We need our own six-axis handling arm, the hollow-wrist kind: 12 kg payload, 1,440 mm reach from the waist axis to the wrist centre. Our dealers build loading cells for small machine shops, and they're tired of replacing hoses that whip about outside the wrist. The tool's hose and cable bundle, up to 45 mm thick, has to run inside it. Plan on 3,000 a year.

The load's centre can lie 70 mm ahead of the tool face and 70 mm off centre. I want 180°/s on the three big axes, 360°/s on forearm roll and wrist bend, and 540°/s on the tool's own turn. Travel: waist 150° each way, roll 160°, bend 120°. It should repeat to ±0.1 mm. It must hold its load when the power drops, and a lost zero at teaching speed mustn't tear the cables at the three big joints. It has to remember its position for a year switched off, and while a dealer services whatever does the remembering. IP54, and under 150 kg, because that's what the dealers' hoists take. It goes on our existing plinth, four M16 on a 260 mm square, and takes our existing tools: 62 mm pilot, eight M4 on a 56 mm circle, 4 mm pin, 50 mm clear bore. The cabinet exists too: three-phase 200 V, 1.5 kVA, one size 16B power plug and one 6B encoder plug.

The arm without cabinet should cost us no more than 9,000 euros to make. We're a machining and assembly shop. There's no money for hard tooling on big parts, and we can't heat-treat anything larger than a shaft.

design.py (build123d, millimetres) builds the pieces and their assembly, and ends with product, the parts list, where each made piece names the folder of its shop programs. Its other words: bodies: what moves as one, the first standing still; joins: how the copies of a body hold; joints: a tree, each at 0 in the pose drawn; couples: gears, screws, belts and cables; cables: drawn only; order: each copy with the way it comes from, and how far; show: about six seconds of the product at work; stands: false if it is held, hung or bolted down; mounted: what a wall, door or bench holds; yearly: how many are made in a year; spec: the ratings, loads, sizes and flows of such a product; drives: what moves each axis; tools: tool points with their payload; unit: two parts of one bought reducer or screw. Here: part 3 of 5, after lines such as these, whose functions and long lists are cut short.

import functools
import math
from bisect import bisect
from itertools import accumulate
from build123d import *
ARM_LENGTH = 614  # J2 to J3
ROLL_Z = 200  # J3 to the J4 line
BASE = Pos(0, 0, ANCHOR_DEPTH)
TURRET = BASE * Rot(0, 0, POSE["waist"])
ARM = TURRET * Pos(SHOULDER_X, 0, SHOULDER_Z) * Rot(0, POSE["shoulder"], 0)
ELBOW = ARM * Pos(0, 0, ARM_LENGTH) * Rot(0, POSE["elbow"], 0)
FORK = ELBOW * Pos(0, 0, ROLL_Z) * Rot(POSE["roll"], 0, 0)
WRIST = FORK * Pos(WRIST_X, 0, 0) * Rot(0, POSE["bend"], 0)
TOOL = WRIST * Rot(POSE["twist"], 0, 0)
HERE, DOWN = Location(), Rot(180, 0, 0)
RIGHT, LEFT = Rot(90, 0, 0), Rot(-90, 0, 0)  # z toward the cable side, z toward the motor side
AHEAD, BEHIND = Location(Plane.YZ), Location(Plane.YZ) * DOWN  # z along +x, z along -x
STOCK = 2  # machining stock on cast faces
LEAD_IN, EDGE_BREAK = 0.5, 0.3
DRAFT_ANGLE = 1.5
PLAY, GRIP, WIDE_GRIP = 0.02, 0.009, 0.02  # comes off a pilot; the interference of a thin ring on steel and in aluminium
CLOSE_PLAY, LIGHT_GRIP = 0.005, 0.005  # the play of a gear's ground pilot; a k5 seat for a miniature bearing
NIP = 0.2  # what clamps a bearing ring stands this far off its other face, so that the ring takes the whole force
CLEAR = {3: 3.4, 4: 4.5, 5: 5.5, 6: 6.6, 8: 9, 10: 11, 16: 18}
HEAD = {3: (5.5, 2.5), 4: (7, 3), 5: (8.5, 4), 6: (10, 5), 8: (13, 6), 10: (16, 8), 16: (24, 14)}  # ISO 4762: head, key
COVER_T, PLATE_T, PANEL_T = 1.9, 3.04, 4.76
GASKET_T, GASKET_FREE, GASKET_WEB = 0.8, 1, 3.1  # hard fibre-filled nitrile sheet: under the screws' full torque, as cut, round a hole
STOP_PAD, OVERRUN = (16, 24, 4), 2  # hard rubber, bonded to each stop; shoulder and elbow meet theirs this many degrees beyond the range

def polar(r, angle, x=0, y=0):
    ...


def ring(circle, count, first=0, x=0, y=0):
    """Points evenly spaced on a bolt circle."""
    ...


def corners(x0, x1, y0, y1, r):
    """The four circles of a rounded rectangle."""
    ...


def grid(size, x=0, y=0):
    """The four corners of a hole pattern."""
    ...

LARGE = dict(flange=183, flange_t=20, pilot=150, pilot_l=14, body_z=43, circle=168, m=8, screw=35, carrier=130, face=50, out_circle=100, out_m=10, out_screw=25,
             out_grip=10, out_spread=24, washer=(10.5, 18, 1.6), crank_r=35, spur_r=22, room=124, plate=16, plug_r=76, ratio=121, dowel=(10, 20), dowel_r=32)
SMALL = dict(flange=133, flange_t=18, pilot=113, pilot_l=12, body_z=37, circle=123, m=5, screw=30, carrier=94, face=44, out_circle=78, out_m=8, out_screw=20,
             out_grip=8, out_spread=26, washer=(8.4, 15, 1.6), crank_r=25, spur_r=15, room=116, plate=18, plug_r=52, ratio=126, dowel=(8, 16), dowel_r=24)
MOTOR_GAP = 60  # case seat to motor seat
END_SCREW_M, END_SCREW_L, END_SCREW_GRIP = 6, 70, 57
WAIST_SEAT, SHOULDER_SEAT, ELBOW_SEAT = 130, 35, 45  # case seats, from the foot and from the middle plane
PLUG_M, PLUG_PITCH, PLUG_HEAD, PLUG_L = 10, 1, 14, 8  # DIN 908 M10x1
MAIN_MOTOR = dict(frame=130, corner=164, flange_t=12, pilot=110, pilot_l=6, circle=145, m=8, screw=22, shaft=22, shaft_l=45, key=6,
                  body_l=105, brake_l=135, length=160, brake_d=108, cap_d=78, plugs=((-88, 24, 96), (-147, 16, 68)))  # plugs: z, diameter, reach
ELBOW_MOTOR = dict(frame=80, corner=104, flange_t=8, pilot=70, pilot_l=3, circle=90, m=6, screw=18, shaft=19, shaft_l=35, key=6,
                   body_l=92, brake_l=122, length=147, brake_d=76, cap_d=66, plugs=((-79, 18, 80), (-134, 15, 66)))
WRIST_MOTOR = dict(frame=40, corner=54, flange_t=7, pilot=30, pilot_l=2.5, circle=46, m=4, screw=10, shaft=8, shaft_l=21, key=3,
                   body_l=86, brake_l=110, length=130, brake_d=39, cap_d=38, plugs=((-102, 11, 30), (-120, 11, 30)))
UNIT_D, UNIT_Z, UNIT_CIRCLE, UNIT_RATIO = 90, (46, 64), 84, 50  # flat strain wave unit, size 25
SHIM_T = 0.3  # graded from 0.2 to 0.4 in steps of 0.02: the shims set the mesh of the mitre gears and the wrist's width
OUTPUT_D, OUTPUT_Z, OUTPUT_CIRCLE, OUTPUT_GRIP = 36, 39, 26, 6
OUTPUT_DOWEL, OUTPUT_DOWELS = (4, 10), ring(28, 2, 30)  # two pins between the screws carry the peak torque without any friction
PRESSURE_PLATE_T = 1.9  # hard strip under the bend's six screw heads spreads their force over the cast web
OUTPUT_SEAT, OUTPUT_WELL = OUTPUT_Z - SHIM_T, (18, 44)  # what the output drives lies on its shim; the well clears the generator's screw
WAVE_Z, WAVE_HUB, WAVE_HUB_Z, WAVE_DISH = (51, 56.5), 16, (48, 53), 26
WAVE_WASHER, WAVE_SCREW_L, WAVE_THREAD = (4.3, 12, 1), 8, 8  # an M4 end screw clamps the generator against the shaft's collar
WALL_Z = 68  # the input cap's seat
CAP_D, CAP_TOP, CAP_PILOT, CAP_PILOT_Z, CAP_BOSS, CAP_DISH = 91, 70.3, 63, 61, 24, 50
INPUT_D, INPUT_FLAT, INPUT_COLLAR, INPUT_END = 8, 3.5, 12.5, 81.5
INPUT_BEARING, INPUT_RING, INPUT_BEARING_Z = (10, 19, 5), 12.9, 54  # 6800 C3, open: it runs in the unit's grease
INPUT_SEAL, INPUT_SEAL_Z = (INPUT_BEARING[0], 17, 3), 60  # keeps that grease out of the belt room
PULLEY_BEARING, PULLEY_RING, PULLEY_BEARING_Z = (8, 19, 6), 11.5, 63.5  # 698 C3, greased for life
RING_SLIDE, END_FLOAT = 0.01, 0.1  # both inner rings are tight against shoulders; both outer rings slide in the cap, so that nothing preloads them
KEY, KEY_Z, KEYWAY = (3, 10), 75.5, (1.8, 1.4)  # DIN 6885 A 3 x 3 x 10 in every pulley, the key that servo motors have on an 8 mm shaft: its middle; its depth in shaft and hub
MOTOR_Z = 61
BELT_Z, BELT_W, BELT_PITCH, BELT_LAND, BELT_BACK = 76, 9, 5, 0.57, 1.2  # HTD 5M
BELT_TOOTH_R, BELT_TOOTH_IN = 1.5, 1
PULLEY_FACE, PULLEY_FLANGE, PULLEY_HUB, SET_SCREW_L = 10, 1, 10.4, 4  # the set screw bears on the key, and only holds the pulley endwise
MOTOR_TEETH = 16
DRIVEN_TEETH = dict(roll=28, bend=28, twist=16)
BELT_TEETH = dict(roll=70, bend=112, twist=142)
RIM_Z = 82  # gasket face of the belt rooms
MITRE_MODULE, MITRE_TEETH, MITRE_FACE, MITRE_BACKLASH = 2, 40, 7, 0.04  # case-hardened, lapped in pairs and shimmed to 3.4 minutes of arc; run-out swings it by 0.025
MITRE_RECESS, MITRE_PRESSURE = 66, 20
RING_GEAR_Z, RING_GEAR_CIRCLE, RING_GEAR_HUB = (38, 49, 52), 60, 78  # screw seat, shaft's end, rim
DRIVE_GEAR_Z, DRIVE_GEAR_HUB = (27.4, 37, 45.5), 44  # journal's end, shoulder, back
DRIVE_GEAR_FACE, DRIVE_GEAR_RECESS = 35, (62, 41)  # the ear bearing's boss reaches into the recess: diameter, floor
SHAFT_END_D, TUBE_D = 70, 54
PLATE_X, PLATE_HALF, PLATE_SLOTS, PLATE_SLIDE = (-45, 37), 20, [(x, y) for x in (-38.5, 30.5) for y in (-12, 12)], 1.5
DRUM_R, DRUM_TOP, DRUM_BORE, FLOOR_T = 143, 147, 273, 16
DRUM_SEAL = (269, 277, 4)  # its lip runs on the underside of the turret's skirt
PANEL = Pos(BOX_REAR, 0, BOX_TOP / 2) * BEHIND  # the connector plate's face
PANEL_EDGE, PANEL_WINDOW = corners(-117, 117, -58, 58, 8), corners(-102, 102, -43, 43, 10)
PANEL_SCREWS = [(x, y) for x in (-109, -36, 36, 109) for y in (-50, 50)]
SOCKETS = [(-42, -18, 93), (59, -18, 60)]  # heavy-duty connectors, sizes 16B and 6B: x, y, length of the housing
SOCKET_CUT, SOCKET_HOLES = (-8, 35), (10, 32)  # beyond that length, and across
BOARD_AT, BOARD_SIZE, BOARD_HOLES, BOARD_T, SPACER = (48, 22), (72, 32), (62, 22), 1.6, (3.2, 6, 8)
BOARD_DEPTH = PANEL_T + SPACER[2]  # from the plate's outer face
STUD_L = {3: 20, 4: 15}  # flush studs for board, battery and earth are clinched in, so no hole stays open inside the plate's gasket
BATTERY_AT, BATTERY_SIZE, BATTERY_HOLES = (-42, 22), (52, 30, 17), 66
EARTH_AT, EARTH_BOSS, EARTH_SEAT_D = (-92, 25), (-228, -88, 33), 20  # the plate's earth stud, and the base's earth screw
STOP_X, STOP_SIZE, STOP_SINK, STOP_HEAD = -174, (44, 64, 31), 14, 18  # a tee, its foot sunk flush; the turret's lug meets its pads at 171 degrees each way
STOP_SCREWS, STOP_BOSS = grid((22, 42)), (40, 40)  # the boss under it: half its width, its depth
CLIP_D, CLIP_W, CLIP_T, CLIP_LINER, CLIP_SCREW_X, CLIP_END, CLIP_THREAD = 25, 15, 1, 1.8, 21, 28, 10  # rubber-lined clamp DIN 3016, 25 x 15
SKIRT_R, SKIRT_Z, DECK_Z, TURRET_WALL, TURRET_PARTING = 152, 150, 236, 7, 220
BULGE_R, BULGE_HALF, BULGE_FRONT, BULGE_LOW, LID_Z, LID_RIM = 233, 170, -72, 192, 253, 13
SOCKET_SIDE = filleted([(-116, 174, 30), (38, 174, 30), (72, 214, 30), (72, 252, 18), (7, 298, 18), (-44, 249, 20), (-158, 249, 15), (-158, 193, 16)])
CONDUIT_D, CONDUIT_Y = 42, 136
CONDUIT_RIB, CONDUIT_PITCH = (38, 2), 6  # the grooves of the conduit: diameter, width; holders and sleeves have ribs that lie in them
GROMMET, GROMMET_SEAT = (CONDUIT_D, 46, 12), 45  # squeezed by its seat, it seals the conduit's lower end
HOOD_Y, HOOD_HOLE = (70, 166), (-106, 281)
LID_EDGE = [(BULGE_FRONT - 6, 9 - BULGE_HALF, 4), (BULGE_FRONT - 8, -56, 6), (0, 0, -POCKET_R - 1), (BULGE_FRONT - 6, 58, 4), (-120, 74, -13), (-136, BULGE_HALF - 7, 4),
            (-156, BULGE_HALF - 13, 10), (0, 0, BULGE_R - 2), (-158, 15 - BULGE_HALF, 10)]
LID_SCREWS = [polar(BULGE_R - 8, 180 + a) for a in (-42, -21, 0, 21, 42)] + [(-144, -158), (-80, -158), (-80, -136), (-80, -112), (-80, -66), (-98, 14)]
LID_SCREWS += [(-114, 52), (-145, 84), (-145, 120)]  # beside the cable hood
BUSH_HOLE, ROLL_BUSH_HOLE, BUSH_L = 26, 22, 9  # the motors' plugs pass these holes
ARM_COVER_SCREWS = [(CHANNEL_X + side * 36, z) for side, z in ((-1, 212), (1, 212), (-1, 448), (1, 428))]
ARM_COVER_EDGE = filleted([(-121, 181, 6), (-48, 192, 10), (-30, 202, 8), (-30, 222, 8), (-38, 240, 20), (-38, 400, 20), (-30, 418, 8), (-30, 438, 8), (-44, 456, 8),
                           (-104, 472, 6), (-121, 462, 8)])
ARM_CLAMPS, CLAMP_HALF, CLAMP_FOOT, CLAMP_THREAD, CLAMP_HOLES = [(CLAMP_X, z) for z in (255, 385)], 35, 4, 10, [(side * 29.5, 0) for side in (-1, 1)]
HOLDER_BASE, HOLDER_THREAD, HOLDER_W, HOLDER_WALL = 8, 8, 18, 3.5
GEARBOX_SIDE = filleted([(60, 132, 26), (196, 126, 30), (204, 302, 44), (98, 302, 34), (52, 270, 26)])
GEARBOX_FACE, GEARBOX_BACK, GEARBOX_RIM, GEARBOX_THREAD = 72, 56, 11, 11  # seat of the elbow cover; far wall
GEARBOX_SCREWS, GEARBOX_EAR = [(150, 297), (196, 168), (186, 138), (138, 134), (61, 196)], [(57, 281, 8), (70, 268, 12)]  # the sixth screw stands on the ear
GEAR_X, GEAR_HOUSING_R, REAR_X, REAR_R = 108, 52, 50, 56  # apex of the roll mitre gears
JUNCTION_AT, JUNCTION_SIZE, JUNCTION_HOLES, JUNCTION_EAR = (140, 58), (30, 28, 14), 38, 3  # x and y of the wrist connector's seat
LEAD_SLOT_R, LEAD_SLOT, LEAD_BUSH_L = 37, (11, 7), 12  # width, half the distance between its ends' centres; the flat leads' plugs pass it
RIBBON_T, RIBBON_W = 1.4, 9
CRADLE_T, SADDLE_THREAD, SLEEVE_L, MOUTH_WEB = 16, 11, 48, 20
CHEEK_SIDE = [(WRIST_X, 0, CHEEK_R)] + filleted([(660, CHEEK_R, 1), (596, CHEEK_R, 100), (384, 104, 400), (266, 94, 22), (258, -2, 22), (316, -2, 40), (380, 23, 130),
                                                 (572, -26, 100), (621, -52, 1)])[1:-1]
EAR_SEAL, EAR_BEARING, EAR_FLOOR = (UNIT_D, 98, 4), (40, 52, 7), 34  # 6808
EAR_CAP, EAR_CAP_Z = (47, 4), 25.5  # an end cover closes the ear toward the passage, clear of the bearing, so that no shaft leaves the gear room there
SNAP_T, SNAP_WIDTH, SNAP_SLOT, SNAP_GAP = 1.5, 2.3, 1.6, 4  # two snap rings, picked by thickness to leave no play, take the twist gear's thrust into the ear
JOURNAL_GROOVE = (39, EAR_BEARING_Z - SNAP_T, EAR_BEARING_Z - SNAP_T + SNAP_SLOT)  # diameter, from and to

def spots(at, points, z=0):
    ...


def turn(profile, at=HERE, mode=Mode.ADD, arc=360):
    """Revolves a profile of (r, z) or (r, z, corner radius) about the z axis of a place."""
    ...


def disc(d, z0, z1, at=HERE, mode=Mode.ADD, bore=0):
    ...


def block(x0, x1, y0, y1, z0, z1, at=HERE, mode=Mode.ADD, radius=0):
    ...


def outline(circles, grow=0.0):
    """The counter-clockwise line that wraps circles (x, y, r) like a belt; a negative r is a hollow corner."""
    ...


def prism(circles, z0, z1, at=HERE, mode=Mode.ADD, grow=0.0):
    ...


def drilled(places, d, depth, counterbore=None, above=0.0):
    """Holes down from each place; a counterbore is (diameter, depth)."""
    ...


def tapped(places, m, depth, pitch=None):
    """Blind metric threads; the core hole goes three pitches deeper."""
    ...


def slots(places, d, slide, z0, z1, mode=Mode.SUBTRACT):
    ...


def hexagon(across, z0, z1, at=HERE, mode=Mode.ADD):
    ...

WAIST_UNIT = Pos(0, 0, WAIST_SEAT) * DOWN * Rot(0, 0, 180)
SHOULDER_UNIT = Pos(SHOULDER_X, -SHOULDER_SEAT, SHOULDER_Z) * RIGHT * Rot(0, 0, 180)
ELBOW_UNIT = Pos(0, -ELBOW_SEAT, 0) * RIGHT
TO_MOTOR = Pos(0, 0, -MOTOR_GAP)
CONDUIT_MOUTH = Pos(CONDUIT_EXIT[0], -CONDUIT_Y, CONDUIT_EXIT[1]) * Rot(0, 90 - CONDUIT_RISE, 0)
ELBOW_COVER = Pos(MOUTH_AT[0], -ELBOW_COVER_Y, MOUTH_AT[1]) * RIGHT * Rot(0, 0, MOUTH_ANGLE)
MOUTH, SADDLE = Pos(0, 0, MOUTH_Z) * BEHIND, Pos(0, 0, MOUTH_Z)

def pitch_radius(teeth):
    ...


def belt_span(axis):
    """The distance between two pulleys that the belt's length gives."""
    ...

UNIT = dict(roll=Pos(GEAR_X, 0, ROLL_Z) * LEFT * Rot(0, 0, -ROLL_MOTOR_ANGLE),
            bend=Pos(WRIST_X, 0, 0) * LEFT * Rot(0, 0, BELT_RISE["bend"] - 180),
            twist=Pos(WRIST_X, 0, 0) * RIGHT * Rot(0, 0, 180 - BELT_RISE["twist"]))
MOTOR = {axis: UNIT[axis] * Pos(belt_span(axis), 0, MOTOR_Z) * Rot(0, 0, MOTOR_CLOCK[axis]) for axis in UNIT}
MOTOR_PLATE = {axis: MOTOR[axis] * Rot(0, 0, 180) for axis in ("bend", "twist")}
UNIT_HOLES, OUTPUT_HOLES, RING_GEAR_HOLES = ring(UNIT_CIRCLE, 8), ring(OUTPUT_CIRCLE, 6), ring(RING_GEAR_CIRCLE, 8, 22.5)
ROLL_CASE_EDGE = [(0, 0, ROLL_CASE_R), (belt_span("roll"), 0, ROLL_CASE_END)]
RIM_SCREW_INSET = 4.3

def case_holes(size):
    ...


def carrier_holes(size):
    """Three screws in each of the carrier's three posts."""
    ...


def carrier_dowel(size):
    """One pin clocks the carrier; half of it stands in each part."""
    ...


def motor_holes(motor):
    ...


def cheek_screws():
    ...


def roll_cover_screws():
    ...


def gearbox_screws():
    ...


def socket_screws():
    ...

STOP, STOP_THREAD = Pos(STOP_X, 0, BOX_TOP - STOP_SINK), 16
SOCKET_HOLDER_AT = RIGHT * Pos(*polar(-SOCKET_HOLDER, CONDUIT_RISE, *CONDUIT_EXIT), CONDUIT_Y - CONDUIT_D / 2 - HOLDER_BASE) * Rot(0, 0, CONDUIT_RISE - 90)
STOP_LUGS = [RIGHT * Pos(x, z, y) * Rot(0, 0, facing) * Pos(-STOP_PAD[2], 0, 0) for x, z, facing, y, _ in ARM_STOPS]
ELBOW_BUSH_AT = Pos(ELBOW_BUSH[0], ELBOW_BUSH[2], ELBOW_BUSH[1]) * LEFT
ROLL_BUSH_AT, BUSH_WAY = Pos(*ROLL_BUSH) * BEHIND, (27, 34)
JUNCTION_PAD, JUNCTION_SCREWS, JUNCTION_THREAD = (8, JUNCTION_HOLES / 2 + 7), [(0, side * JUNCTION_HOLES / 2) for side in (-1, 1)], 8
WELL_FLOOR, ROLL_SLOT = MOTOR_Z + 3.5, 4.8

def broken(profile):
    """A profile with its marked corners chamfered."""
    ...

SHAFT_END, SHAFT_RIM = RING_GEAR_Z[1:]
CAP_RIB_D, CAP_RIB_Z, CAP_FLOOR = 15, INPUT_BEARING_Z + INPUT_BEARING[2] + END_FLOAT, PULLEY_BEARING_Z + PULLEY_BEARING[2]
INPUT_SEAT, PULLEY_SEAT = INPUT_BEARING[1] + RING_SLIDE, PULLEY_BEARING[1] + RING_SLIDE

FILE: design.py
INPUT_CAP = broken([(CAP_RIB_D / 2, CAP_RIB_Z), (INPUT_SEAT / 2, CAP_RIB_Z), (INPUT_SEAT / 2, INPUT_BEARING_Z, 0.3), (CAP_BOSS / 2, INPUT_BEARING_Z, LEAD_IN),
                    (CAP_BOSS / 2, CAP_PILOT_Z), (CAP_PILOT / 2 - PLAY, CAP_PILOT_Z, LEAD_IN), (CAP_PILOT / 2 - PLAY, WALL_Z), (CAP_D / 2, WALL_Z), (CAP_D / 2, CAP_TOP, 0.3),
                    (CAP_DISH / 2, CAP_TOP), (CAP_DISH / 2, CAP_FLOOR), (PULLEY_SEAT / 2, CAP_FLOOR, 0.3), (PULLEY_SEAT / 2, PULLEY_BEARING_Z),
                    (INPUT_SEAL[1] / 2, PULLEY_BEARING_Z, 0.3), (INPUT_SEAL[1] / 2, INPUT_SEAL_Z), (CAP_RIB_D / 2, INPUT_SEAL_Z)])


def make_input_cap():
    with BuildPart() as cap:
        turn(INPUT_CAP)
        drilled(spots(HERE, UNIT_HOLES, CAP_TOP), CLEAR[3], CAP_TOP - WALL_Z + 1)
    return cap.part


INPUT_START = WAVE_HUB_Z[0] + NIP
INPUT_JOURNAL, PULLEY_JOURNAL, PULLEY_END = INPUT_BEARING[0] + LIGHT_GRIP, PULLEY_BEARING[0] + LIGHT_GRIP, INPUT_D - RING_SLIDE
INPUT_SHAFT = broken([(0, INPUT_START), (INPUT_D / 2, INPUT_START, LEAD_IN), (INPUT_D / 2, WAVE_HUB_Z[1]), (INPUT_COLLAR / 2, WAVE_HUB_Z[1]), (INPUT_COLLAR / 2, INPUT_BEARING_Z),
                      (INPUT_JOURNAL / 2, INPUT_BEARING_Z), (INPUT_JOURNAL / 2, PULLEY_BEARING_Z, 0.3), (PULLEY_JOURNAL / 2, PULLEY_BEARING_Z), (PULLEY_JOURNAL / 2, CAP_FLOOR),
                      (PULLEY_END / 2, CAP_FLOOR + LEAD_IN), (PULLEY_END / 2, INPUT_END, 0.3), (0, INPUT_END)])
KEY_SEAT, KEY_HALF = Pos(INPUT_D / 2 - KEYWAY[0], 0, KEY_Z) * AHEAD * Rot(0, 0, 90), (KEY[1] - KEY[0]) / 2
KEY_TOP, HUB_KEYWAY = INPUT_D / 2 - KEYWAY[0] + KEY[0], INPUT_D / 2 + KEYWAY[1]


def make_input_shaft():
    with BuildPart() as shaft:
        turn(INPUT_SHAFT)
        block(INPUT_FLAT, INPUT_D, -INPUT_D, INPUT_D, INPUT_START - 1, WAVE_HUB_Z[1], mode=Mode.SUBTRACT)
        slots([KEY_SEAT], KEY[0], KEY_HALF, 0, KEY[0])
        tapped([Pos(0, 0, INPUT_START) * DOWN], 4, WAVE_THREAD)
    return shaft.part


# ---------------------------------------------------------------- straight mitre gears, their apex at the origin
MITRE_R = MITRE_MODULE * MITRE_TEETH / 2
MITRE_CONE = MITRE_R * math.sqrt(2)
MITRE_TOE = 1 - MITRE_FACE / MITRE_CONE
MITRE_ROOT = 1.25 * MITRE_MODULE


def on_cone(height, share=1.0):
    """(r, z) of a point that far above the pitch cone at the heel, drawn in toward the apex."""
    return share * (MITRE_R + height / math.sqrt(2)), share * (MITRE_R - height / math.sqrt(2))


def gap_half(height):
    """Half the width of a tooth gap at the heel: the involute of the back cone's gear."""
    involute = lambda angle: math.tan(angle) - angle
    pressure, r = math.radians(MITRE_PRESSURE), MITRE_CONE + height
    return r * ((math.pi * MITRE_MODULE + MITRE_BACKLASH) / 4 / MITRE_CONE - involute(pressure) + involute(math.acos(MITRE_CONE * math.cos(pressure) / r)))


def mitre_gap():
    """One gap along x. Its root is as round as the cutter leaves it"""
    sections = []
    for share in (MITRE_TOE - 0.07, 1.04):
        at = lambda height, half: Vector(on_cone(height, share)[0], half * share, on_cone(height, share)[1])
        heights = (-MITRE_MODULE, 0, MITRE_MODULE + 0.4)
        left, right = ([at(h, side * gap_half(h)) for h in heights] for side in (1, -1))
        sections.append(Wire([Edge.make_three_point_arc(*left), Edge.make_line(left[2], right[2]), Edge.make_three_point_arc(*right[::-1]),
                              Edge.make_three_point_arc(right[0], at(-MITRE_ROOT, 0), left[0])]))
    return Solid.make_loft(sections, ruled=True)


MITRE_RIM = [(RING_GEAR_HUB / 2, 2 * MITRE_R - RING_GEAR_HUB / 2), on_cone(MITRE_MODULE), on_cone(MITRE_MODULE, MITRE_TOE),
             (MITRE_RECESS / 2, 2 * MITRE_R * MITRE_TOE - MITRE_RECESS / 2), (MITRE_RECESS / 2, RING_GEAR_Z[0])]
RING_GEAR_BORE, RING_GEAR_PILOT, RING_GEAR_RIM = TUBE_D + 0.2, SHAFT_END_D + CLOSE_PLAY, SHAFT_RIM - SHIM_T
RING_GEAR = broken([(RING_GEAR_BORE / 2, SHAFT_END - NIP), (RING_GEAR_PILOT / 2, SHAFT_END - NIP), (RING_GEAR_PILOT / 2, RING_GEAR_RIM, LEAD_IN), (RING_GEAR_HUB / 2, RING_GEAR_RIM, LEAD_IN),
                    *MITRE_RIM, (RING_GEAR_BORE / 2, RING_GEAR_Z[0], 0.2)])
SCREW_ROOM_Z, DRIVE_GEAR_BORE = OUTPUT_Z - OUTPUT_GRIP, 16
JOURNAL_D, JOURNAL_RELIEF = EAR_BEARING[0] + GRIP, EAR_BEARING[0] - 0.4
DRIVE_GEAR = broken([(DRIVE_GEAR_BORE / 2, OUTPUT_SEAT), (OUTPUT_D / 2, OUTPUT_SEAT), (OUTPUT_D / 2, DRIVE_GEAR_Z[2], LEAD_IN), (RING_GEAR_HUB / 2, DRIVE_GEAR_Z[2], LEAD_IN), *MITRE_RIM[:2],
                     on_cone(MITRE_MODULE, DRIVE_GEAR_FACE / on_cone(MITRE_MODULE)[1]), (JOURNAL_D / 2, DRIVE_GEAR_FACE), (JOURNAL_D / 2, DRIVE_GEAR_Z[0], 0.3),
                     (OUTPUT_D / 2, DRIVE_GEAR_Z[0]), (OUTPUT_D / 2, SCREW_ROOM_Z), (DRIVE_GEAR_BORE / 2, SCREW_ROOM_Z)])


def mitre_teeth():
    with PolarLocations(0, MITRE_TEETH):
        add(mitre_gap(), mode=Mode.SUBTRACT)


def make_ring_gear():
    with BuildPart() as gear:
        turn(RING_GEAR)
        drilled(spots(HERE, RING_GEAR_HOLES, SHAFT_END), CLEAR[3], SHAFT_END - RING_GEAR_Z[0] + 1)
        mitre_teeth()
    return gear.part


def make_drive_gear():
    with BuildPart() as gear:
        turn(DRIVE_GEAR)
        for inner, floor in ((JOURNAL_RELIEF, DRIVE_GEAR_Z[1]), (DRIVE_GEAR_HUB, DRIVE_GEAR_RECESS[1])):
            disc(DRIVE_GEAR_RECESS[0], DRIVE_GEAR_FACE, floor, mode=Mode.SUBTRACT, bore=inner)
        disc(DRIVE_GEAR_HUB, *JOURNAL_GROOVE[1:], mode=Mode.SUBTRACT, bore=JOURNAL_GROOVE[0])
        drilled(spots(HERE, OUTPUT_HOLES, OUTPUT_Z), CLEAR[5], OUTPUT_GRIP + 1)
        drilled(spots(HERE, OUTPUT_DOWELS, OUTPUT_Z), OUTPUT_DOWEL[0], OUTPUT_GRIP + 1)
        mitre_teeth()
    return gear.part


STOP_GRIP = 5.5


def make_stop_block():
    with BuildPart() as stop:
        block(-STOP_SIZE[0] / 2, STOP_SIZE[0] / 2, -STOP_SIZE[1] / 2, STOP_SIZE[1] / 2, 0, STOP_SINK)
        block(-STOP_SIZE[0] / 2, STOP_SIZE[0] / 2, -STOP_HEAD / 2, STOP_HEAD / 2, STOP_SINK, STOP_SIZE[2])
        drilled(spots(HERE, STOP_SCREWS, STOP_SINK), CLEAR[8], STOP_SINK + 1, (HEAD[8][0] + 1, STOP_SINK - STOP_GRIP))
    return stop.part


# ---------------------------------------------------------------- flat pieces
def pierced(points, d, t):
    with BuildSketch() as holes:
        with Locations(*points):
            Circle(d / 2)
    extrude(holes.sketch, t, mode=Mode.SUBTRACT)


def gasket(edge, screws, m, inset, ears=()):
    """A band along an edge, wide enough for its screws, which stand that far inside the edge."""
    half = m / 2 + 0.1 + GASKET_WEB
    prism(edge, 0, GASKET_FREE, grow=half - inset)
    for ear in ears:
        prism(ear, 0, GASKET_FREE)
    prism(edge, 0, GASKET_FREE, mode=Mode.SUBTRACT, grow=-half - inset)
    pierced(screws, m + 0.2, GASKET_FREE)


SOCKET_FIXINGS = [hole for x, y, length in SOCKETS for hole in grid((length + SOCKET_HOLES[0], SOCKET_HOLES[1]), x, y)]
BATTERY_FIXINGS = [(BATTERY_AT[0] + side * BATTERY_HOLES / 2, BATTERY_AT[1]) for side in (-1, 1)]
STUDS = {3: grid(BOARD_HOLES, *BOARD_AT), 4: [*BATTERY_FIXINGS, EARTH_AT]}


def make_connector_plate():
    with BuildPart() as plate:
        prism(PANEL_EDGE, 0, PANEL_T)
        for x, y, length in SOCKETS:
            half = (length + SOCKET_CUT[0]) / 2
            prism(corners(x - half, x + half, y - SOCKET_CUT[1] / 2, y + SOCKET_CUT[1] / 2, 2), 0, PANEL_T, mode=Mode.SUBTRACT)
        pierced(PANEL_SCREWS, CLEAR[5], PANEL_T)
        pierced(SOCKET_FIXINGS, 4, PANEL_T)
        for m, seats in STUDS.items():
            pierced(seats, m, PANEL_T)
    return plate.part


def make_connector_gasket():
    with BuildPart() as band:
        prism(PANEL_EDGE, 0, GASKET_FREE)
        prism(PANEL_WINDOW, 0, GASKET_FREE, mode=Mode.SUBTRACT)
        pierced(PANEL_SCREWS, CLEAR[5], GASKET_FREE)
    return band.part


def make_turret_lid():
    with BuildPart() as lid:
        prism(LID_EDGE, 0, COVER_T)
        pierced(LID_SCREWS, CLEAR[5], COVER_T)
    return lid.part


def make_lid_gasket():
    with BuildPart() as pad:
        prism(LID_EDGE, 0, GASKET_FREE)
        pierced(LID_SCREWS, 5.2, GASKET_FREE)
    return pad.part


def make_side_gasket():
    with BuildPart() as pad:
        prism(SOCKET_SIDE, 0, GASKET_FREE, grow=0.2)
        pierced(socket_screws(), 5.2, GASKET_FREE)
    return pad.part


def make_elbow_gasket():
    with BuildPart() as band:
        gasket(GEARBOX_SIDE, gearbox_screws(), 5, GEARBOX_RIM / 2, [GEARBOX_EAR])
    return band.part


def make_side_cover():
    with BuildPart() as cover:
        prism(SOCKET_SIDE, 0, PLATE_T)
        pierced(socket_screws(), CLEAR[5], PLATE_T)
    return cover.part


def make_arm_cover():
    with BuildPart() as cover:
        prism(ARM_COVER_EDGE, 0, PLATE_T)
        pierced(ARM_COVER_SCREWS, CLEAR[5], PLATE_T)
    return cover.part


def make_fork_cover():
    with BuildPart() as cover:
        prism(CHEEK_SIDE, 0, PLATE_T, grow=1)
        pierced(cheek_screws(), CLEAR[4], PLATE_T)
    return cover.part


def make_fork_gasket():
    with BuildPart() as band:
        gasket(CHEEK_SIDE, cheek_screws(), 4, RIM_SCREW_INSET)
    return band.part


def make_belt_cover():
    with BuildPart() as cover:
        prism(ROLL_CASE_EDGE, 0, PLATE_T, grow=1)
        pierced(roll_cover_screws(), CLEAR[4], PLATE_T)
    return cover.part


def make_belt_gasket():
    with BuildPart() as band:
        gasket(ROLL_CASE_EDGE, roll_cover_screws(), 4, RIM_SCREW_INSET)
    return band.part


def make_motor_plate():
    with BuildPart() as plate:
        prism(corners(*PLATE_X, -PLATE_HALF - 1, PLATE_HALF + 1, 6), 0, PLATE_T)
        pierced([(0, 0)], WRIST_MOTOR["pilot"] + 0.3, PLATE_T)
        pierced(motor_holes(WRIST_MOTOR), CLEAR[4], PLATE_T)
        slots(spots(HERE, PLATE_SLOTS), CLEAR[4], PLATE_SLIDE, 0, PLATE_T)
    return plate.part


def make_shim():
    with BuildPart() as shim:
        disc(OUTPUT_D - 0.4, 0, SHIM_T, bore=DRIVE_GEAR_BORE)
        pierced(OUTPUT_HOLES, CLEAR[5], SHIM_T)
        pierced(OUTPUT_DOWELS, OUTPUT_DOWEL[0] + 0.3, SHIM_T)
    return shim.part


def make_pressure_plate():
    with BuildPart() as plate:
        disc(OUTPUT_D + 1, 0, PRESSURE_PLATE_T)
        pierced(OUTPUT_HOLES, CLEAR[5], PRESSURE_PLATE_T)
    return plate.part


def make_ring_shim():
    with BuildPart() as shim:
        disc(RING_GEAR_HUB - 1, 0, SHIM_T, bore=SHAFT_END_D + 0.4)
    return shim.part


def make_stop_pad():
    with BuildPart() as pad:
        block(-STOP_PAD[0] / 2, STOP_PAD[0] / 2, -STOP_PAD[1] / 2, STOP_PAD[1] / 2, 0, STOP_PAD[2], radius=2)
    return pad.part


def make_battery_board():
    with BuildPart() as board:
        block(-BOARD_SIZE[0] / 2, BOARD_SIZE[0] / 2, -BOARD_SIZE[1] / 2, BOARD_SIZE[1] / 2, 0, BOARD_T)
        pierced(grid(BOARD_HOLES), 3.2, BOARD_T)
    return board.part


# ---------------------------------------------------------------- bought: cycloidal reducers
def stack(size):
    """Levels in a reducer: carrier's back, the two discs from and to, spur gears from and to."""
    back, thick, gears = 2 - size["pilot_l"], size["face"] / 5, size["face"] - 18 - 2 * (size is SMALL)
    first = back + 14
    return back, (first, first + thick), (first + thick + 0.5, first + 2 * thick + 0.5), (gears, gears + size["face"] / 5)


def races(size, r, depth):
    """The tracks of the two main bearings on a wall of radius r."""
    back, _, second, _ = stack(size)
    return [(r + out * depth, z + rise) for z in (back + 7, second[1] + 6) for out, rise in ((0, -depth), (1, 0), (0, depth))]


def seal_groove(size):
    return size["pilot"] / 2 - 1.6, -size["pilot_l"] / 2


def make_reducer_case(size):
    pilot, flange, bore = size["pilot"] / 2 - PLAY, size["flange"] / 2, size["carrier"] / 2 + 0.05
    (root, groove), top = seal_groove(size), size["body_z"]
    with BuildPart() as case:
        turn(broken([(bore, -size["pilot_l"]), (pilot, -size["pilot_l"], 1), (pilot, groove - 1.4), (root, groove - 1.4), (root, groove + 1.4), (pilot, groove + 1.4), (pilot, 0),
                     (flange, 0, LEAD_IN), (flange, size["flange_t"], LEAD_IN), (pilot, size["flange_t"]), (pilot, top, 1), (bore + 5, top), (bore + 5, top - 5), (bore, top - 5),
                     *races(size, bore, 3)[::-1]]))
        drilled(spots(HERE, case_holes(size), size["flange_t"]), CLEAR[size["m"]], size["flange_t"] + 1)
    return case.part


def make_reducer_seals(size):
    root, groove = seal_groove(size)
    with BuildPart() as seals:
        add(Pos(0, 0, groove) * Solid.make_torus(root + 1, 1))
        lip_seal(size["carrier"], size["carrier"] + 10.1, 5, Pos(0, 0, size["body_z"]) * DOWN)
    return seals.part


def cranks(size):
    return ring(2 * size["crank_r"], 3)


def posts(size, z0, z1, play=0, mode=Mode.ADD):
    for post in (60, 180, 300):
        prism([(*polar(size["out_circle"] * 0.45, post + side * 14), size["carrier"] / 16 + play) for side in (-1, 1)], z0, z1, mode=mode)


def carrier_thread(size):
    return round(1.7 * size["out_m"] + 1)


def make_reducer_carrier(size):
    r, hole = size["carrier"] / 2 - PLAY, size["crank_r"] - size["spur_r"] + 2
    back, first, second, gears = stack(size)
    with BuildPart() as carrier:
        turn(broken([(hole, back), (r, back), *races(size, r, 3), (r, size["face"], LEAD_IN), (hole, size["face"])]))
        disc(size["flange"], first[0] - 0.2, second[1] + 0.2, mode=Mode.SUBTRACT)
        posts(size, first[0] - 1, second[1] + 1)
        for at in spots(HERE, cranks(size)):
            disc(0.8 * size["spur_r"], back, size["face"], at, Mode.SUBTRACT)
            disc(2 * size["spur_r"] + 2, gears[0] - 1, size["face"], at, Mode.SUBTRACT)
        tapped(spots(HERE, carrier_holes(size), size["face"]), size["out_m"], carrier_thread(size))
        drilled(spots(HERE, carrier_dowel(size), size["face"]), size["dowel"][0], size["dowel"][1] / 2)
    return carrier.part


THROW = 1.2


def make_reducer_crank(size):
    back, first, second, gears = stack(size)
    with BuildPart() as crank:
        disc(0.8 * size["spur_r"], back + 1, gears[0])
        disc(size["spur_r"], *first, Pos(THROW, 0, 0))
        disc(size["spur_r"], *second, Pos(-THROW, 0, 0))
        disc(2 * size["spur_r"] - 0.2, *gears)
    return crank.part


def make_reducer_disc(size):
    thick = size["face"] / 5
    with BuildPart() as wheel:
        disc(size["carrier"] - 2 * THROW - 0.2, 0, thick, bore=2 * (size["crank_r"] - size["spur_r"] + 4))
        pierced(cranks(size), size["spur_r"], thick)
        posts(size, 0, thick, 2 * THROW, Mode.SUBTRACT)
    return wheel.part


def make_input_gear(size, motor):
    tip, gears, r = motor["shaft_l"] - MOTOR_GAP, stack(size)[3], size["crank_r"] - size["spur_r"]
    hub, start, end = motor["shaft"] / 2 + 6, 8 - MOTOR_GAP, tip + END_SCREW_GRIP
    with BuildPart() as gear:
        turn(broken([(motor["shaft"] / 2, start, LEAD_IN), (hub, start), (hub, tip - 3), (r - 2, tip + 6), (r - 2, gears[0] - 2), (r, gears[0]), (r, end, LEAD_IN), (CLEAR[6] / 2, end),
                     (CLEAR[6] / 2, tip), (motor["shaft"] / 2, tip)]))
        block(0, motor["shaft"] / 2 + 2.8, -motor["key"] / 2, motor["key"] / 2, start, tip - 2, mode=Mode.SUBTRACT)
    return gear.part


# ---------------------------------------------------------------- bought: servo motors
def motor_inside(motor):
    """Stator's outer radius, air gap's radius, stator from and to, bearings' radius and width."""
    frame = motor["frame"]
    return frame * 0.44, frame * 0.26, 16 - motor["body_l"], -motor["flange_t"] - 8, frame * 0.2, 5 + frame // 20


def motor_tail(motor, d, z0, z1):
    """Brake and encoder covers: square on the small frame, round on the others."""
    if motor is WRIST_MOTOR:
        block(-d / 2, d / 2, -d / 2, d / 2, z0, z1, radius=4)
    else:
        turn([(0, z0), (d / 2, z0, 3), (d / 2, z1), (0, z1)])


def make_motor_housing(motor):
    half, length = motor["frame"] / 2, motor["body_l"]
    outer, _, z0, z1, race, wide = motor_inside(motor)
    with BuildPart() as housing:
        block(-half, half, -half, half, -motor["flange_t"], 0)
        disc(motor["corner"], -motor["flange_t"], 0, mode=Mode.INTERSECT)
        across = motor["corner"] - 2 if motor is WRIST_MOTOR else motor["circle"] - HEAD[motor["m"]][0] - 2
        with BuildSketch(Plane.XY.offset(-length)) as shell:
            Rectangle(2 * half, 2 * half)
            Rectangle(across, across, rotation=45, mode=Mode.INTERSECT)
        extrude(shell.sketch, length - motor["flange_t"])
        motor_tail(motor, motor["brake_d"], -motor["brake_l"], -length)
        turn(broken([(0, 0), (motor["pilot"] / 2 - PLAY, 0), (motor["pilot"] / 2 - PLAY, motor["pilot_l"], LEAD_IN), (0, motor["pilot_l"])]))
        hole = motor["shaft"] / 2 + 0.05
        turn([(0, 9), (hole, 9), (hole, -2), (race, -2), (race, -2 - wide), (outer, -2 - wide), (outer, wide - length), (race, wide - length), (race, -length),
              (motor["brake_d"] / 2 - 3, -length), (motor["brake_d"] / 2 - 3, 3 - motor["brake_l"]), (hole, 3 - motor["brake_l"]), (hole, -motor["length"]), (0, -motor["length"])], mode=Mode.SUBTRACT)
        drilled(spots(HERE, motor_holes(motor)), motor["m"] if motor is WRIST_MOTOR else CLEAR[motor["m"]], motor["flange_t"] + 2 * (motor is WRIST_MOTOR))
    return housing.part


def make_motor_stator(motor):
    outer, gap, z0, z1, *_ = motor_inside(motor)
    with BuildPart() as stator:
        turn([(gap + 2, z0 - 3), (outer - 2, z0 - 3), (outer - 2, z0), (outer, z0), (outer, z1), (outer - 2, z1), (outer - 2, z1 + 3), (gap + 2, z1 + 3), (gap + 2, z1), (gap + 0.5, z1),
              (gap + 0.5, z0), (gap + 2, z0)])
    return stator.part


def make_motor_rotor(motor):
    _, gap, z0, z1, _, wide = motor_inside(motor)
    r, tip, tail = motor["shaft"] / 2, motor["shaft_l"], 8 - motor["length"]
    with BuildPart() as rotor:
        turn(broken([(0, tail), (r, tail), (r, wide - motor["body_l"]), (r + 1.5, wide - motor["body_l"]), (r + 1.5, z0), (gap, z0), (gap, z1), (r + 1.5, z1), (r + 1.5, -2 - wide),
                     (r, -2 - wide), (r, tip, LEAD_IN), (0, tip)]))
        disc(motor["brake_d"] - 10, -motor["body_l"] - 5, -motor["body_l"] - 3)
        disc(motor["cap_d"] - 14, -motor["brake_l"] - 7, -motor["brake_l"] - 6)
        if motor is WRIST_MOTOR:
            slots([Pos(0, 0, -MOTOR_Z) * KEY_SEAT], motor["key"], KEY_HALF, 0, motor["key"], Mode.ADD)
        else:
            block(0, r + 2.5, -motor["key"] / 2, motor["key"] / 2, 10, tip - 3)
            tapped([Pos(0, 0, tip)], END_SCREW_M, END_SCREW_L - END_SCREW_GRIP + 2)
    return rotor.part


def make_motor_bearings(motor):
    *_, race, wide = motor_inside(motor)
    with BuildPart() as pair:
        for z in (-2 - wide, -motor["body_l"]):
            disc(2 * race, z, z + wide, bore=motor["shaft"] + 0.04)
    return pair.part


def make_motor_brake(motor):
    with BuildPart() as brake:
        disc(motor["brake_d"] - 6, 3 - motor["brake_l"], -motor["body_l"] - 5.1, bore=motor["shaft"] + 4)
    return brake.part


def make_motor_encoder(motor):
    r, top, end = motor["cap_d"] / 2, -motor["brake_l"], -motor["length"]
    with BuildPart() as encoder:
        motor_tail(motor, 2 * r, end, top)
        disc(2 * r - 4, end + 6, top, mode=Mode.SUBTRACT)
    return encoder.part


def plug_face(motor, k):
    """Where the power lead (0) and the encoder lead (1) enter."""
    z, _, reach = motor["plugs"][k]
    return Pos(reach, 0, z) * AHEAD


def make_motor_plugs(motor):
    with BuildPart() as plugs:
        for k, (z, d, reach) in enumerate(motor["plugs"]):
            across = motor["frame" if -z < motor["body_l"] else "brake_d" if -z < motor["brake_l"] else "cap_d"]
            at, long = plug_face(motor, k), reach - across / 2
            block(-d / 2, d / 2, -d / 2, d / 2, -long, 3 - long, at, radius=2)
            turn([(0, 3 - long), (d / 2 - 2, 3 - long), (d / 2 - 2, -long * 0.6), (d / 2, -long * 0.6), (d / 2, -long * 0.3), (d / 2 - 1.5, -long * 0.3), (d / 2 - 2.5, 0), (0, 0)], at)
    return plugs.part


# ---------------------------------------------------------------- bought: flat strain wave units, belts, bearings, seals
WAVE_RACE, WAVE_RACE_Z, UNIT_THREAD = 34, 48.5, 7


def make_wave_case():
    r = WAVE_RACE + 0.05
    with BuildPart() as case:
        turn(broken([(r, UNIT_Z[0]), (UNIT_D / 2 - PLAY, UNIT_Z[0], 1), (UNIT_D / 2 - PLAY, UNIT_Z[1], 1), (CAP_PILOT / 2, UNIT_Z[1], 0.3), (CAP_PILOT / 2, WAVE_Z[0]), (r, WAVE_Z[0]),
                     (r, WAVE_RACE_Z + 2), (r + 2, WAVE_RACE_Z), (r, WAVE_RACE_Z - 2)]))
        tapped(spots(HERE, UNIT_HOLES, UNIT_Z[1]), 3, UNIT_THREAD)
    return case.part


def make_wave_output():
    r, cup, floor, well, pilot = WAVE_RACE, CAP_PILOT / 2 - 0.1, WAVE_Z[0] - 0.5, OUTPUT_WELL[0] / 2, (OUTPUT_D - CLOSE_PLAY) / 2
    with BuildPart() as output:
        turn(broken([(0, OUTPUT_Z), (pilot, OUTPUT_Z, LEAD_IN), (pilot, UNIT_Z[0]), (r, UNIT_Z[0]), (r, WAVE_RACE_Z - 2), (r + 2, WAVE_RACE_Z),
                     (r, WAVE_RACE_Z + 2), (r, floor), (cup, floor), (cup, WAVE_Z[1] + 0.5), (cup - 0.8, WAVE_Z[1] + 0.5), (cup - 0.8, floor), (well, floor), (well, OUTPUT_WELL[1]),
                     (0, OUTPUT_WELL[1])]))
        tapped([at * DOWN for at in spots(HERE, OUTPUT_HOLES, OUTPUT_Z)], 5, UNIT_THREAD + 0.5)
        drilled([at * DOWN for at in spots(HERE, OUTPUT_DOWELS, OUTPUT_Z)], OUTPUT_DOWEL[0], OUTPUT_DOWEL[1] / 2)
    return output.part


def make_wave_generator():
    with BuildPart() as cam:
        bore, r = (INPUT_D + PLAY) / 2, CAP_PILOT / 2 - 0.95
        turn(broken([(bore, WAVE_HUB_Z[0]), (WAVE_HUB / 2, WAVE_HUB_Z[0]), (WAVE_HUB / 2, WAVE_Z[0]), (r, WAVE_Z[0], LEAD_IN), (r, WAVE_Z[1]), (WAVE_DISH / 2, WAVE_Z[1]),
                     (WAVE_DISH / 2, WAVE_HUB_Z[1]), (bore, WAVE_HUB_Z[1])]))
        block(INPUT_FLAT + PLAY / 2, INPUT_D / 2 + 1, -INPUT_D / 2, INPUT_D / 2, *WAVE_HUB_Z)
    return cam.part


def make_pulley(teeth, flanges):
    """The motors' pulleys guide the belts; the driven ones have only the inner flange, so that a belt slides on."""
    r, half = pitch_radius(teeth), PULLEY_FACE / 2
    with BuildPart() as pulley:
        with BuildSketch(Plane.XY.offset(-half)) as face:
            Circle(r - BELT_LAND)
            with PolarLocations(r - BELT_TOOTH_IN, teeth):
                Circle(BELT_TOOTH_R + 0.1, mode=Mode.SUBTRACT)
        extrude(face.sketch, PULLEY_FACE)
        for z in (-half - PULLEY_FLANGE, half)[:flanges]:
            disc(round(2 * r + 3), z, z + PULLEY_FLANGE)
        disc(PULLEY_HUB, CAP_FLOOR - BELT_Z, -half)
        disc(INPUT_D + PLAY / 2, -PULLEY_FACE, PULLEY_FACE, mode=Mode.SUBTRACT)
        block(0, HUB_KEYWAY, -KEY[0] / 2, KEY[0] / 2, -PULLEY_FACE, PULLEY_FACE, mode=Mode.SUBTRACT)
        disc(3, 0, r, AHEAD, Mode.SUBTRACT)
    return pulley.part

def make_belt(axis):
    r1, r2, span = pitch_radius(DRIVEN_TEETH[axis]), pitch_radius(MOTOR_TEETH), belt_span(axis)
    wheels, lean = [(0, 0, r1), (span, 0, r2)], math.asin((r1 - r2) / span)
    wrap, run, teeth = r1 * (math.pi / 2 + lean), span * math.cos(lean), []
    for k in range(BELT_TEETH[axis] // 2 + 1):
        s = k * BELT_PITCH
        straight = min(max(s - wrap, 0), run)
        angle = math.pi - min(s, wrap) / r1 - max(s - wrap - run, 0) / r2
        x, y = polar(r1 + (r2 - r1) * straight / run - BELT_TOOTH_IN, math.degrees(angle), span * straight / run)
        teeth += [(x, y), (x, -y)] if 0 < k < BELT_TEETH[axis] / 2 else [(x, 0)]
    with BuildPart() as belt:
        with BuildSketch(Plane.XY.offset(-BELT_W / 2)) as band:
            add(Face(outline(wheels, BELT_BACK), [outline(wheels, -BELT_LAND)]))
            with Locations(*teeth):
                Circle(BELT_TOOTH_R)
        extrude(band.sketch, BELT_W)
    return belt.part


def make_bearing_ring(size, outer):
    """One ring of a bearing (bore, outside, width); the rolling elements are a ridge on the inner one."""
    r0, r1, w = size[0] / 2, size[1] / 2, size[2]
    track, ridge, seat = (r0 + r1) / 2 + (0.03 if outer else -0.03), (r1 - r0) / 5, r1 if outer else r0
    side = track + (ridge if outer else -ridge) / 2
    with BuildPart() as race:
        turn(broken([(seat, 0, 0.3), (side, 0), (side, w / 2 - ridge * 1.5), (track, w / 2 - ridge), (track + ridge, w / 2), (track, w / 2 + ridge), (side, w / 2 + ridge * 1.5), (side, w), (seat, w, 0.3)]))
    return race.part


def lip_seal(bore, outside, w, at=HERE):
    r, h = bore / 2, (outside - bore) / 2
    turn([(r + a * h, b * w) for a, b in ((0.3, 0), (1, 0), (1, 1), (0.75, 1), (0.75, 0.3), (0.45, 0.3), (0.4, 0.9), (0.2, 0.9), (-0.03, 0.7), (0.25, 0.3))], at)


SEAL_GRIP = 0.2  # a seal's rubber case is this much larger than its bore


def make_lip_seal(size):
    with BuildPart() as seal:
        lip_seal(size[0], size[1] + SEAL_GRIP, size[2])
    return seal.part


def make_ear_cap():
    r, deep = (EAR_CAP[0] + SEAL_GRIP) / 2, EAR_CAP[1]
    with BuildPart() as cap:
        turn(broken([(0, 0), (r, 0, 0.3), (r, deep, LEAD_IN), (r - 1.2, deep), (r - 1.2, 1), (0, 1)]))
    return cap.part


def make_o_ring(bore, cord):
    with BuildPart() as o_ring:
        Torus((bore + cord) / 2, cord / 2)
    return o_ring.part


def make_drum_seal():
    inner, outer, top, tip = DRUM_SEAL[0] / 2, (DRUM_SEAL[1] + SEAL_GRIP) / 2, DRUM_SEAL[2], SKIRT_Z + STOCK - DRUM_TOP + DRUM_SEAL[2] + 0.5
    with BuildPart() as seal:
        turn([(inner, 0), (outer, 0), (outer, top), (inner + 2.5, top), (outer + 4.5, tip - 1), (outer + 3.5, tip), (inner, top + 0.5)])
    return seal.part


# ---------------------------------------------------------------- bought: fasteners and electrics
@functools.cache
def make_cap_screw(m, length):
    head, key = HEAD[m]
    with BuildPart() as screw:
        turn(broken([(0, -length), (m / 2, -length, 0.12 * m), (m / 2, 0), (head / 2, 0), (head / 2, m, 0.1 * m), (0, m)]))
        hexagon(key, 0.45 * m, m, mode=Mode.SUBTRACT)
    return screw.part


@functools.cache
def make_button_screw(m, length):
    head, high, key = 0.95 * m, 0.55 * m, m / 2 + 0.5
    with BuildPart() as screw:
        turn(broken([(0, -length), (m / 2, -length, 0.12 * m), (m / 2, 0), (head, 0), (head, 0.15 * high), (0.9 * head, 0.45 * high), (0.7 * head, 0.8 * high), (0.45 * head, high), (0, high)]))
        hexagon(key, 0.3 * high, high, mode=Mode.SUBTRACT)
    return screw.part


def make_set_screw(m, length):
    with BuildPart() as screw:
        turn(broken([(0, -length), (m / 2, -length, 0.11 * m), (m / 2, 0), (0, 0)]))
        hexagon(m / 2, -0.55 * m, 0, mode=Mode.SUBTRACT)
    return screw.part


@functools.cache
def make_stud(m):
    with BuildPart() as stud:
        turn(broken([(0, 0), (m / 2, 0), (m / 2, STUD_L[m], 0.12 * m), (0, STUD_L[m])]))
    return stud.part


LOCK_NUT = {3: (5.5, 2.4, 5.2, 4), 4: (7, 3.2, 6.6, 5)}  # ISO 10511: across flats, hexagon's height, collar, whole height


@functools.cache
def make_lock_nut(m):
    flats, body, collar, high = LOCK_NUT[m]
    with BuildPart() as nut:
        hexagon(flats, 0, body)
        turn([(0, body), (collar / 2, body), (collar / 2 - LEAD_IN, high), (0, high)])
        pierced([(0, 0)], m, high)
    return nut.part


def make_key():
    with BuildPart() as key:
        slots([HERE], KEY[0], KEY_HALF, 0, KEY[0], Mode.ADD)
    return key.part


def make_snap_ring(bore):
    with BuildPart() as snap:
        disc(bore + 2 * SNAP_WIDTH, 0, SNAP_T, bore=bore)
        block(-bore, 0, -SNAP_GAP / 2, SNAP_GAP / 2, 0, SNAP_T, mode=Mode.SUBTRACT)
    return snap.part


def make_grease_plug():
    with BuildPart() as plug:
        turn(broken([(0, -PLUG_L), (PLUG_M / 2, -PLUG_L, 0.7), (PLUG_M / 2, 0), (PLUG_HEAD / 2, 0), (PLUG_HEAD / 2, 3, LEAD_IN), (0, 3)]))
        hexagon(5, -2, 3, mode=Mode.SUBTRACT)
    return plug.part


def make_sleeve(bore, outside, length):
    with BuildPart() as sleeve:
        disc(outside, 0, length, bore=bore)
    return sleeve.part


BUSH_LIP, BUSH_HEAD_T, BUSH_SPREAD, THICK_LEAD, THIN_LEAD = 4, 6, 4.2, 7, 5


def make_cable_bush(hole, leads):
    r = hole / 2
    with BuildPart() as bush:
        turn([(0, -BUSH_L), (r - 0.5, -BUSH_L), (r + 0.5, 2 - BUSH_L), (r + 0.5, 0), (r + BUSH_LIP, 0), (r + BUSH_LIP, BUSH_HEAD_T, 3), (0, BUSH_HEAD_T)])
        for side, d in zip((-1, 1), leads):
            disc(d, -BUSH_L, BUSH_HEAD_T, Pos(side * BUSH_SPREAD, 0, 0), Mode.SUBTRACT)
    return bush.part


def make_lead_bush():
    """It grips the four flat leads in the roll shaft's slot, and keeps them off its edges."""
    with BuildPart() as bush:
        slots([HERE], LEAD_SLOT[0] + 0.6, LEAD_SLOT[1], 0, LEAD_BUSH_L, Mode.ADD)
        slots([HERE], 2 * RIBBON_T + 0.2, RIBBON_W, 0, LEAD_BUSH_L)
    return bush.part


def make_conduit_sleeve():
    with BuildPart() as sleeve:
        disc(GROMMET[1], 0, SLEEVE_L, bore=CONDUIT_D)
        for z in range(2, SLEEVE_L, CONDUIT_PITCH):
            disc(CONDUIT_D + 1, z, z + CONDUIT_RIB[1], bore=CONDUIT_RIB[0])
    return sleeve.part


def make_wrist_connector():
    """The round leads plug into its top, the flat ones into its side, where it clamps them."""
    x, y, high = JUNCTION_SIZE[0] / 2, JUNCTION_SIZE[1] / 2, JUNCTION_SIZE[2]
    with BuildPart() as connector:
        block(-x, x, -y, y, 0, high, radius=2)
        block(-6, 6, -JUNCTION_HOLES / 2 - 6, JUNCTION_HOLES / 2 + 6, 0, JUNCTION_EAR, radius=4)
        pierced(JUNCTION_SCREWS, CLEAR[4], JUNCTION_EAR)
        for at in spots(HERE, grid((x, y)), high):
            block(-5.5, 5.5, -5.5, 5.5, 0, 4, at, radius=2)
    return connector.part


@functools.cache
def make_dowel(d, length):
    with BuildPart() as dowel:
        turn(broken([(0, 0), (d / 2, 0, d / 10), (d / 2, length, d / 10), (0, length)]))
    return dowel.part


CLIP_Z = CLIP_D / 2 + CLIP_LINER + CLIP_T
CLIP_LOOP = Pos(0, 0, CLIP_Z) * RIGHT


def make_clip_band():
    with BuildPart() as band:
        block(0, CLIP_END, -CLIP_W / 2, CLIP_W / 2, 0, 2 * CLIP_T)
        disc(2 * CLIP_Z, -CLIP_W / 2, CLIP_W / 2, CLIP_LOOP)
        disc(CLIP_D + 2 * CLIP_LINER, -CLIP_W, CLIP_W, CLIP_LOOP, Mode.SUBTRACT)
        pierced([(CLIP_SCREW_X, 0)], 6.4, 2 * CLIP_T)
    return band.part


def make_clip_liner():
    with BuildPart() as liner:
        disc(CLIP_D + 2 * CLIP_LINER, -CLIP_W / 2 - 1.2, CLIP_W / 2 + 1.2, CLIP_LOOP, bore=CLIP_D)
    return liner.part


HOLDER_GRIP = 3.5


def conduit_seat(middle):
    """The bore of a holder or clamp, with the two ribs that lie in the conduit's grooves."""
    disc(CONDUIT_D, -HOLDER_W, HOLDER_W, middle, Mode.SUBTRACT)
    for z in (-CONDUIT_PITCH, CONDUIT_PITCH):
        disc(CONDUIT_D + 1, z - CONDUIT_RIB[1] / 2, z + CONDUIT_RIB[1] / 2, middle, bore=CONDUIT_RIB[0])


def make_conduit_clamp():
    r, half, middle = CONDUIT_D / 2, HOLDER_W / 2, Pos(0, 0, CONDUIT_D / 2) * RIGHT
    with BuildPart() as clamp:
        block(-CLAMP_HALF, CLAMP_HALF, -half, half, 0, CLAMP_FOOT, radius=6)
        block(-r - HOLDER_WALL, r + HOLDER_WALL, -half, half, 0, r)
        disc(CONDUIT_D + 2 * HOLDER_WALL, -half, half, middle)
        conduit_seat(middle)
        block(-r, r, -half, half, -r, r, mode=Mode.SUBTRACT)
        pierced(CLAMP_HOLES, CLEAR[5], CLAMP_FOOT)
    return clamp.part


def make_conduit_holder():
    middle = Pos(0, 0, HOLDER_BASE + CONDUIT_D / 2) * RIGHT
    with BuildPart() as holder:
        block(-HOLDER_W / 2, HOLDER_W / 2, -HOLDER_W / 2, HOLDER_W / 2, 0, HOLDER_BASE + 2)
        disc(CONDUIT_D + 2 * HOLDER_WALL, -HOLDER_W / 2, HOLDER_W / 2, middle)
        conduit_seat(middle)
        block(-CONDUIT_D, CONDUIT_D, 11, CONDUIT_D, -HOLDER_W, HOLDER_W, middle, Mode.SUBTRACT)
        drilled([Pos(0, 0, HOLDER_BASE + 3)], CLEAR[5], HOLDER_BASE + 4, (10.5, HOLDER_BASE + 3 - HOLDER_GRIP))
    return holder.part


SOCKET_FLANGE, SOCKET_BACK = (20, 43, 4.5), 16  # beyond the housing's length, across, thick; the insert's depth
SOCKET_SEAT, SOCKET_GASKET = 0.8, 1  # the solid rubber gasket that comes with it: squeezed, free


def socket_flange(length, z0, z1):
    x, y = (length + SOCKET_FLANGE[0]) / 2, SOCKET_FLANGE[1] / 2
    block(-x, x, -y, y, z0, z1, radius=4)
    drilled(spots(HERE, grid((length + SOCKET_HOLES[0], SOCKET_HOLES[1])), z1), CLEAR[4], z1 - z0 + 1)


def make_socket(length, light, heavy=0):
    """Bulkhead housing, insert and locking lever of a heavy-duty connector; z runs from the plate. Heavy contacts stand in threes, light ones in fours."""
    x, y, top, columns = length / 2, SOCKET_FLANGE[1] / 2, SOCKET_SEAT + SOCKET_FLANGE[2], light // 4
    start, field = 11 - x + 5 * heavy, length - 22 - 5 * heavy
    with BuildPart() as socket:
        socket_flange(length, SOCKET_SEAT, top)
        block(-x, x, -y, y, top, 28, radius=6)
        block(4 - x, x - 4, -18, 18, 12, 28, mode=Mode.SUBTRACT, radius=4)
        block(8 - x, x - 8, -14, 14, -SOCKET_BACK, 24, radius=2)
        block(10 - x, x - 10, y, y + 3, 14, 34, radius=1)
        drilled(spots(HERE, [(start + field * (i + 0.5) / columns, 6 * j - 9) for i in range(columns) for j in range(4)], 24), 2.5, 6)
        for i in range(heavy // 3):
            drilled(spots(HERE, [(18 - x + 15 * i, 9 * j) for j in (-1, 0, 1)], 24), 4, 8)
    return socket.part


def make_socket_gasket(length):
    x, y = (length + SOCKET_CUT[0]) / 2, SOCKET_CUT[1] / 2
    with BuildPart() as band:
        socket_flange(length, (SOCKET_SEAT - SOCKET_GASKET) / 2, (SOCKET_SEAT + SOCKET_GASKET) / 2)
        block(-x, x, -y, y, -1, 2, mode=Mode.SUBTRACT, radius=2)
    return band.part


BATTERY_EAR, CASE_WALL, BATTERY_PLAY, BATTERY_WAY = 3.5, 1.5, 0.1, (12, 5)


def make_battery():
    x, y = BATTERY_SIZE[0] / 2, BATTERY_SIZE[1] / 2
    with BuildPart() as pack:
        block(-x, x, -y, y, 0, BATTERY_SIZE[2], radius=3)
    return pack.part


def make_battery_holder():
    """A box with two ears, open toward the plate, with a window for the leads."""
    x, y, z = BATTERY_SIZE[0] / 2 + BATTERY_PLAY, BATTERY_SIZE[1] / 2 + BATTERY_PLAY, BATTERY_SIZE[2] + BATTERY_PLAY
    with BuildPart() as holder:
        block(-x - CASE_WALL, x + CASE_WALL, -y - CASE_WALL, y + CASE_WALL, 0, z + CASE_WALL, radius=4)
        block(-BATTERY_HOLES / 2 - 5, BATTERY_HOLES / 2 + 5, -6, 6, 0, BATTERY_EAR, radius=4)
        block(-x, x, -y, y, 0, z, mode=Mode.SUBTRACT, radius=3)
        block(x - 1, x + 3, -BATTERY_WAY[0] / 2, BATTERY_WAY[0] / 2, z - BATTERY_WAY[1] - 0.5, z - 0.5, mode=Mode.SUBTRACT)
        pierced([(side * BATTERY_HOLES / 2, 0) for side in (-1, 1)], CLEAR[4], BATTERY_EAR)
    return holder.part


TERMINAL_T, LOCK_WASHER = 0.8, (4.3, 8, 0.5)


def make_ring_terminal():
    with BuildPart() as terminal:
        prism([(0, 0, 4), (0, -8, 2)], 0, TERMINAL_T)
        disc(4.4, 8, 17, Pos(0, 0, 2.2) * RIGHT)
        pierced([(0, 0)], 4.3, TERMINAL_T)
    return terminal.part


MAIN_AXES, WRIST_AXES = ("waist", "shoulder", "elbow"), ("roll", "bend", "twist")
SIZE = dict(waist=LARGE, shoulder=LARGE, elbow=SMALL)
SERVO = dict(waist=MAIN_MOTOR, shoulder=MAIN_MOTOR, elbow=ELBOW_MOTOR, roll=WRIST_MOTOR, bend=WRIST_MOTOR, twist=WRIST_MOTOR)
LINK = dict(roll=ELBOW, bend=FORK, twist=FORK)
CASE_AT = dict(waist=TURRET * WAIST_UNIT, shoulder=TURRET * SHOULDER_UNIT, elbow=ELBOW * ELBOW_UNIT) | {axis: LINK[axis] * UNIT[axis] for axis in WRIST_AXES}
CARRIER_AT = dict(waist=BASE * WAIST_UNIT, shoulder=ARM * Pos(0, -SHOULDER_SEAT, 0) * RIGHT, elbow=ARM * Pos(0, -ELBOW_SEAT, ARM_LENGTH) * RIGHT)
MOTOR_AT = {axis: CASE_AT[axis] * TO_MOTOR for axis in MAIN_AXES} | {axis: LINK[axis] * MOTOR[axis] for axis in WRIST_AXES}
ROTOR_AT = {axis: CASE_AT[axis] * Pos(belt_span(axis), 0, MOTOR_Z) for axis in WRIST_AXES}
HALF_TOOTH = Rot(0, 0, 180 / MITRE_TEETH)
OUTPUT_AT = dict(roll=ELBOW * Pos(GEAR_X, 0, ROLL_Z) * LEFT * HALF_TOOTH, bend=WRIST * LEFT, twist=WRIST * RIGHT * HALF_TOOTH)
SHAFT_AT, FLANGE_AT = FORK * Pos(GEAR_X, 0, 0) * AHEAD, TOOL * AHEAD
PULLEY_AT = [CASE_AT[axis] * Pos(x, 0, BELT_Z) for axis in WRIST_AXES for x in (0, belt_span(axis))]
PLATE_AT = [FORK * MOTOR_PLATE[axis] for axis in ("bend", "twist")]
ROLL_SLOT_AT = spots(MOTOR_AT["roll"], motor_holes(WRIST_MOTOR), WELL_FLOOR - MOTOR_Z)
PLATE_SLOT_AT = [at for plate in PLATE_AT for at in spots(plate, PLATE_SLOTS, PLATE_T)]
PLATE_IN, PLATE_OUT = BASE * PANEL * Pos(0, 0, GASKET_T), BASE * PANEL * Pos(0, 0, GASKET_T + PANEL_T)
BOARD = PLATE_OUT * Pos(*BOARD_AT, -BOARD_DEPTH) * DOWN
SQUEEZE = (GASKET_FREE - GASKET_T) / 2  # a gasket is drawn as cut, this far into each of its faces
GASKET_Z, COVER_Z = RIM_Z - SQUEEZE, RIM_Z + GASKET_T
BUSH_AT = [TURRET * Pos(HOOD_HOLE[0], HOOD_Y[0], HOOD_HOLE[1]) * RIGHT, TURRET * Pos(HOOD_HOLE[0], HOOD_Y[1], HOOD_HOLE[1]) * LEFT, ELBOW * ELBOW_BUSH_AT, ELBOW * ROLL_BUSH_AT]
GROMMET_AT, SLEEVE_AT, SADDLE_AT = TURRET * CONDUIT_MOUTH, ELBOW * ELBOW_COVER * MOUTH, ELBOW * ELBOW_COVER * SADDLE
HOLDER_AT, SIDE_SPOTS = TURRET * SOCKET_HOLDER_AT, spots(TURRET * RIGHT, socket_screws(), BULGE_HALF + GASKET_T + PLATE_T)
PAD_AT = [*[BASE * STOP * Pos((STOP_SIZE[0] - STOP_PAD[1]) / 2, 0, STOP_SIZE[2] - STOP_PAD[0] / 2) * Rot(0, 0, angle) * Pos(STOP_HEAD / 2, 0, 0) * Rot(0, 90, 0) for angle in (-90, 90)],
          *[ARM * at * Rot(0, 90 + DRAFT_ANGLE, 0) for at in STOP_LUGS]]
WAVE_SCREW_AT = [CASE_AT[axis] * Pos(0, 0, WAVE_HUB_Z[0]) * DOWN for axis in WRIST_AXES]
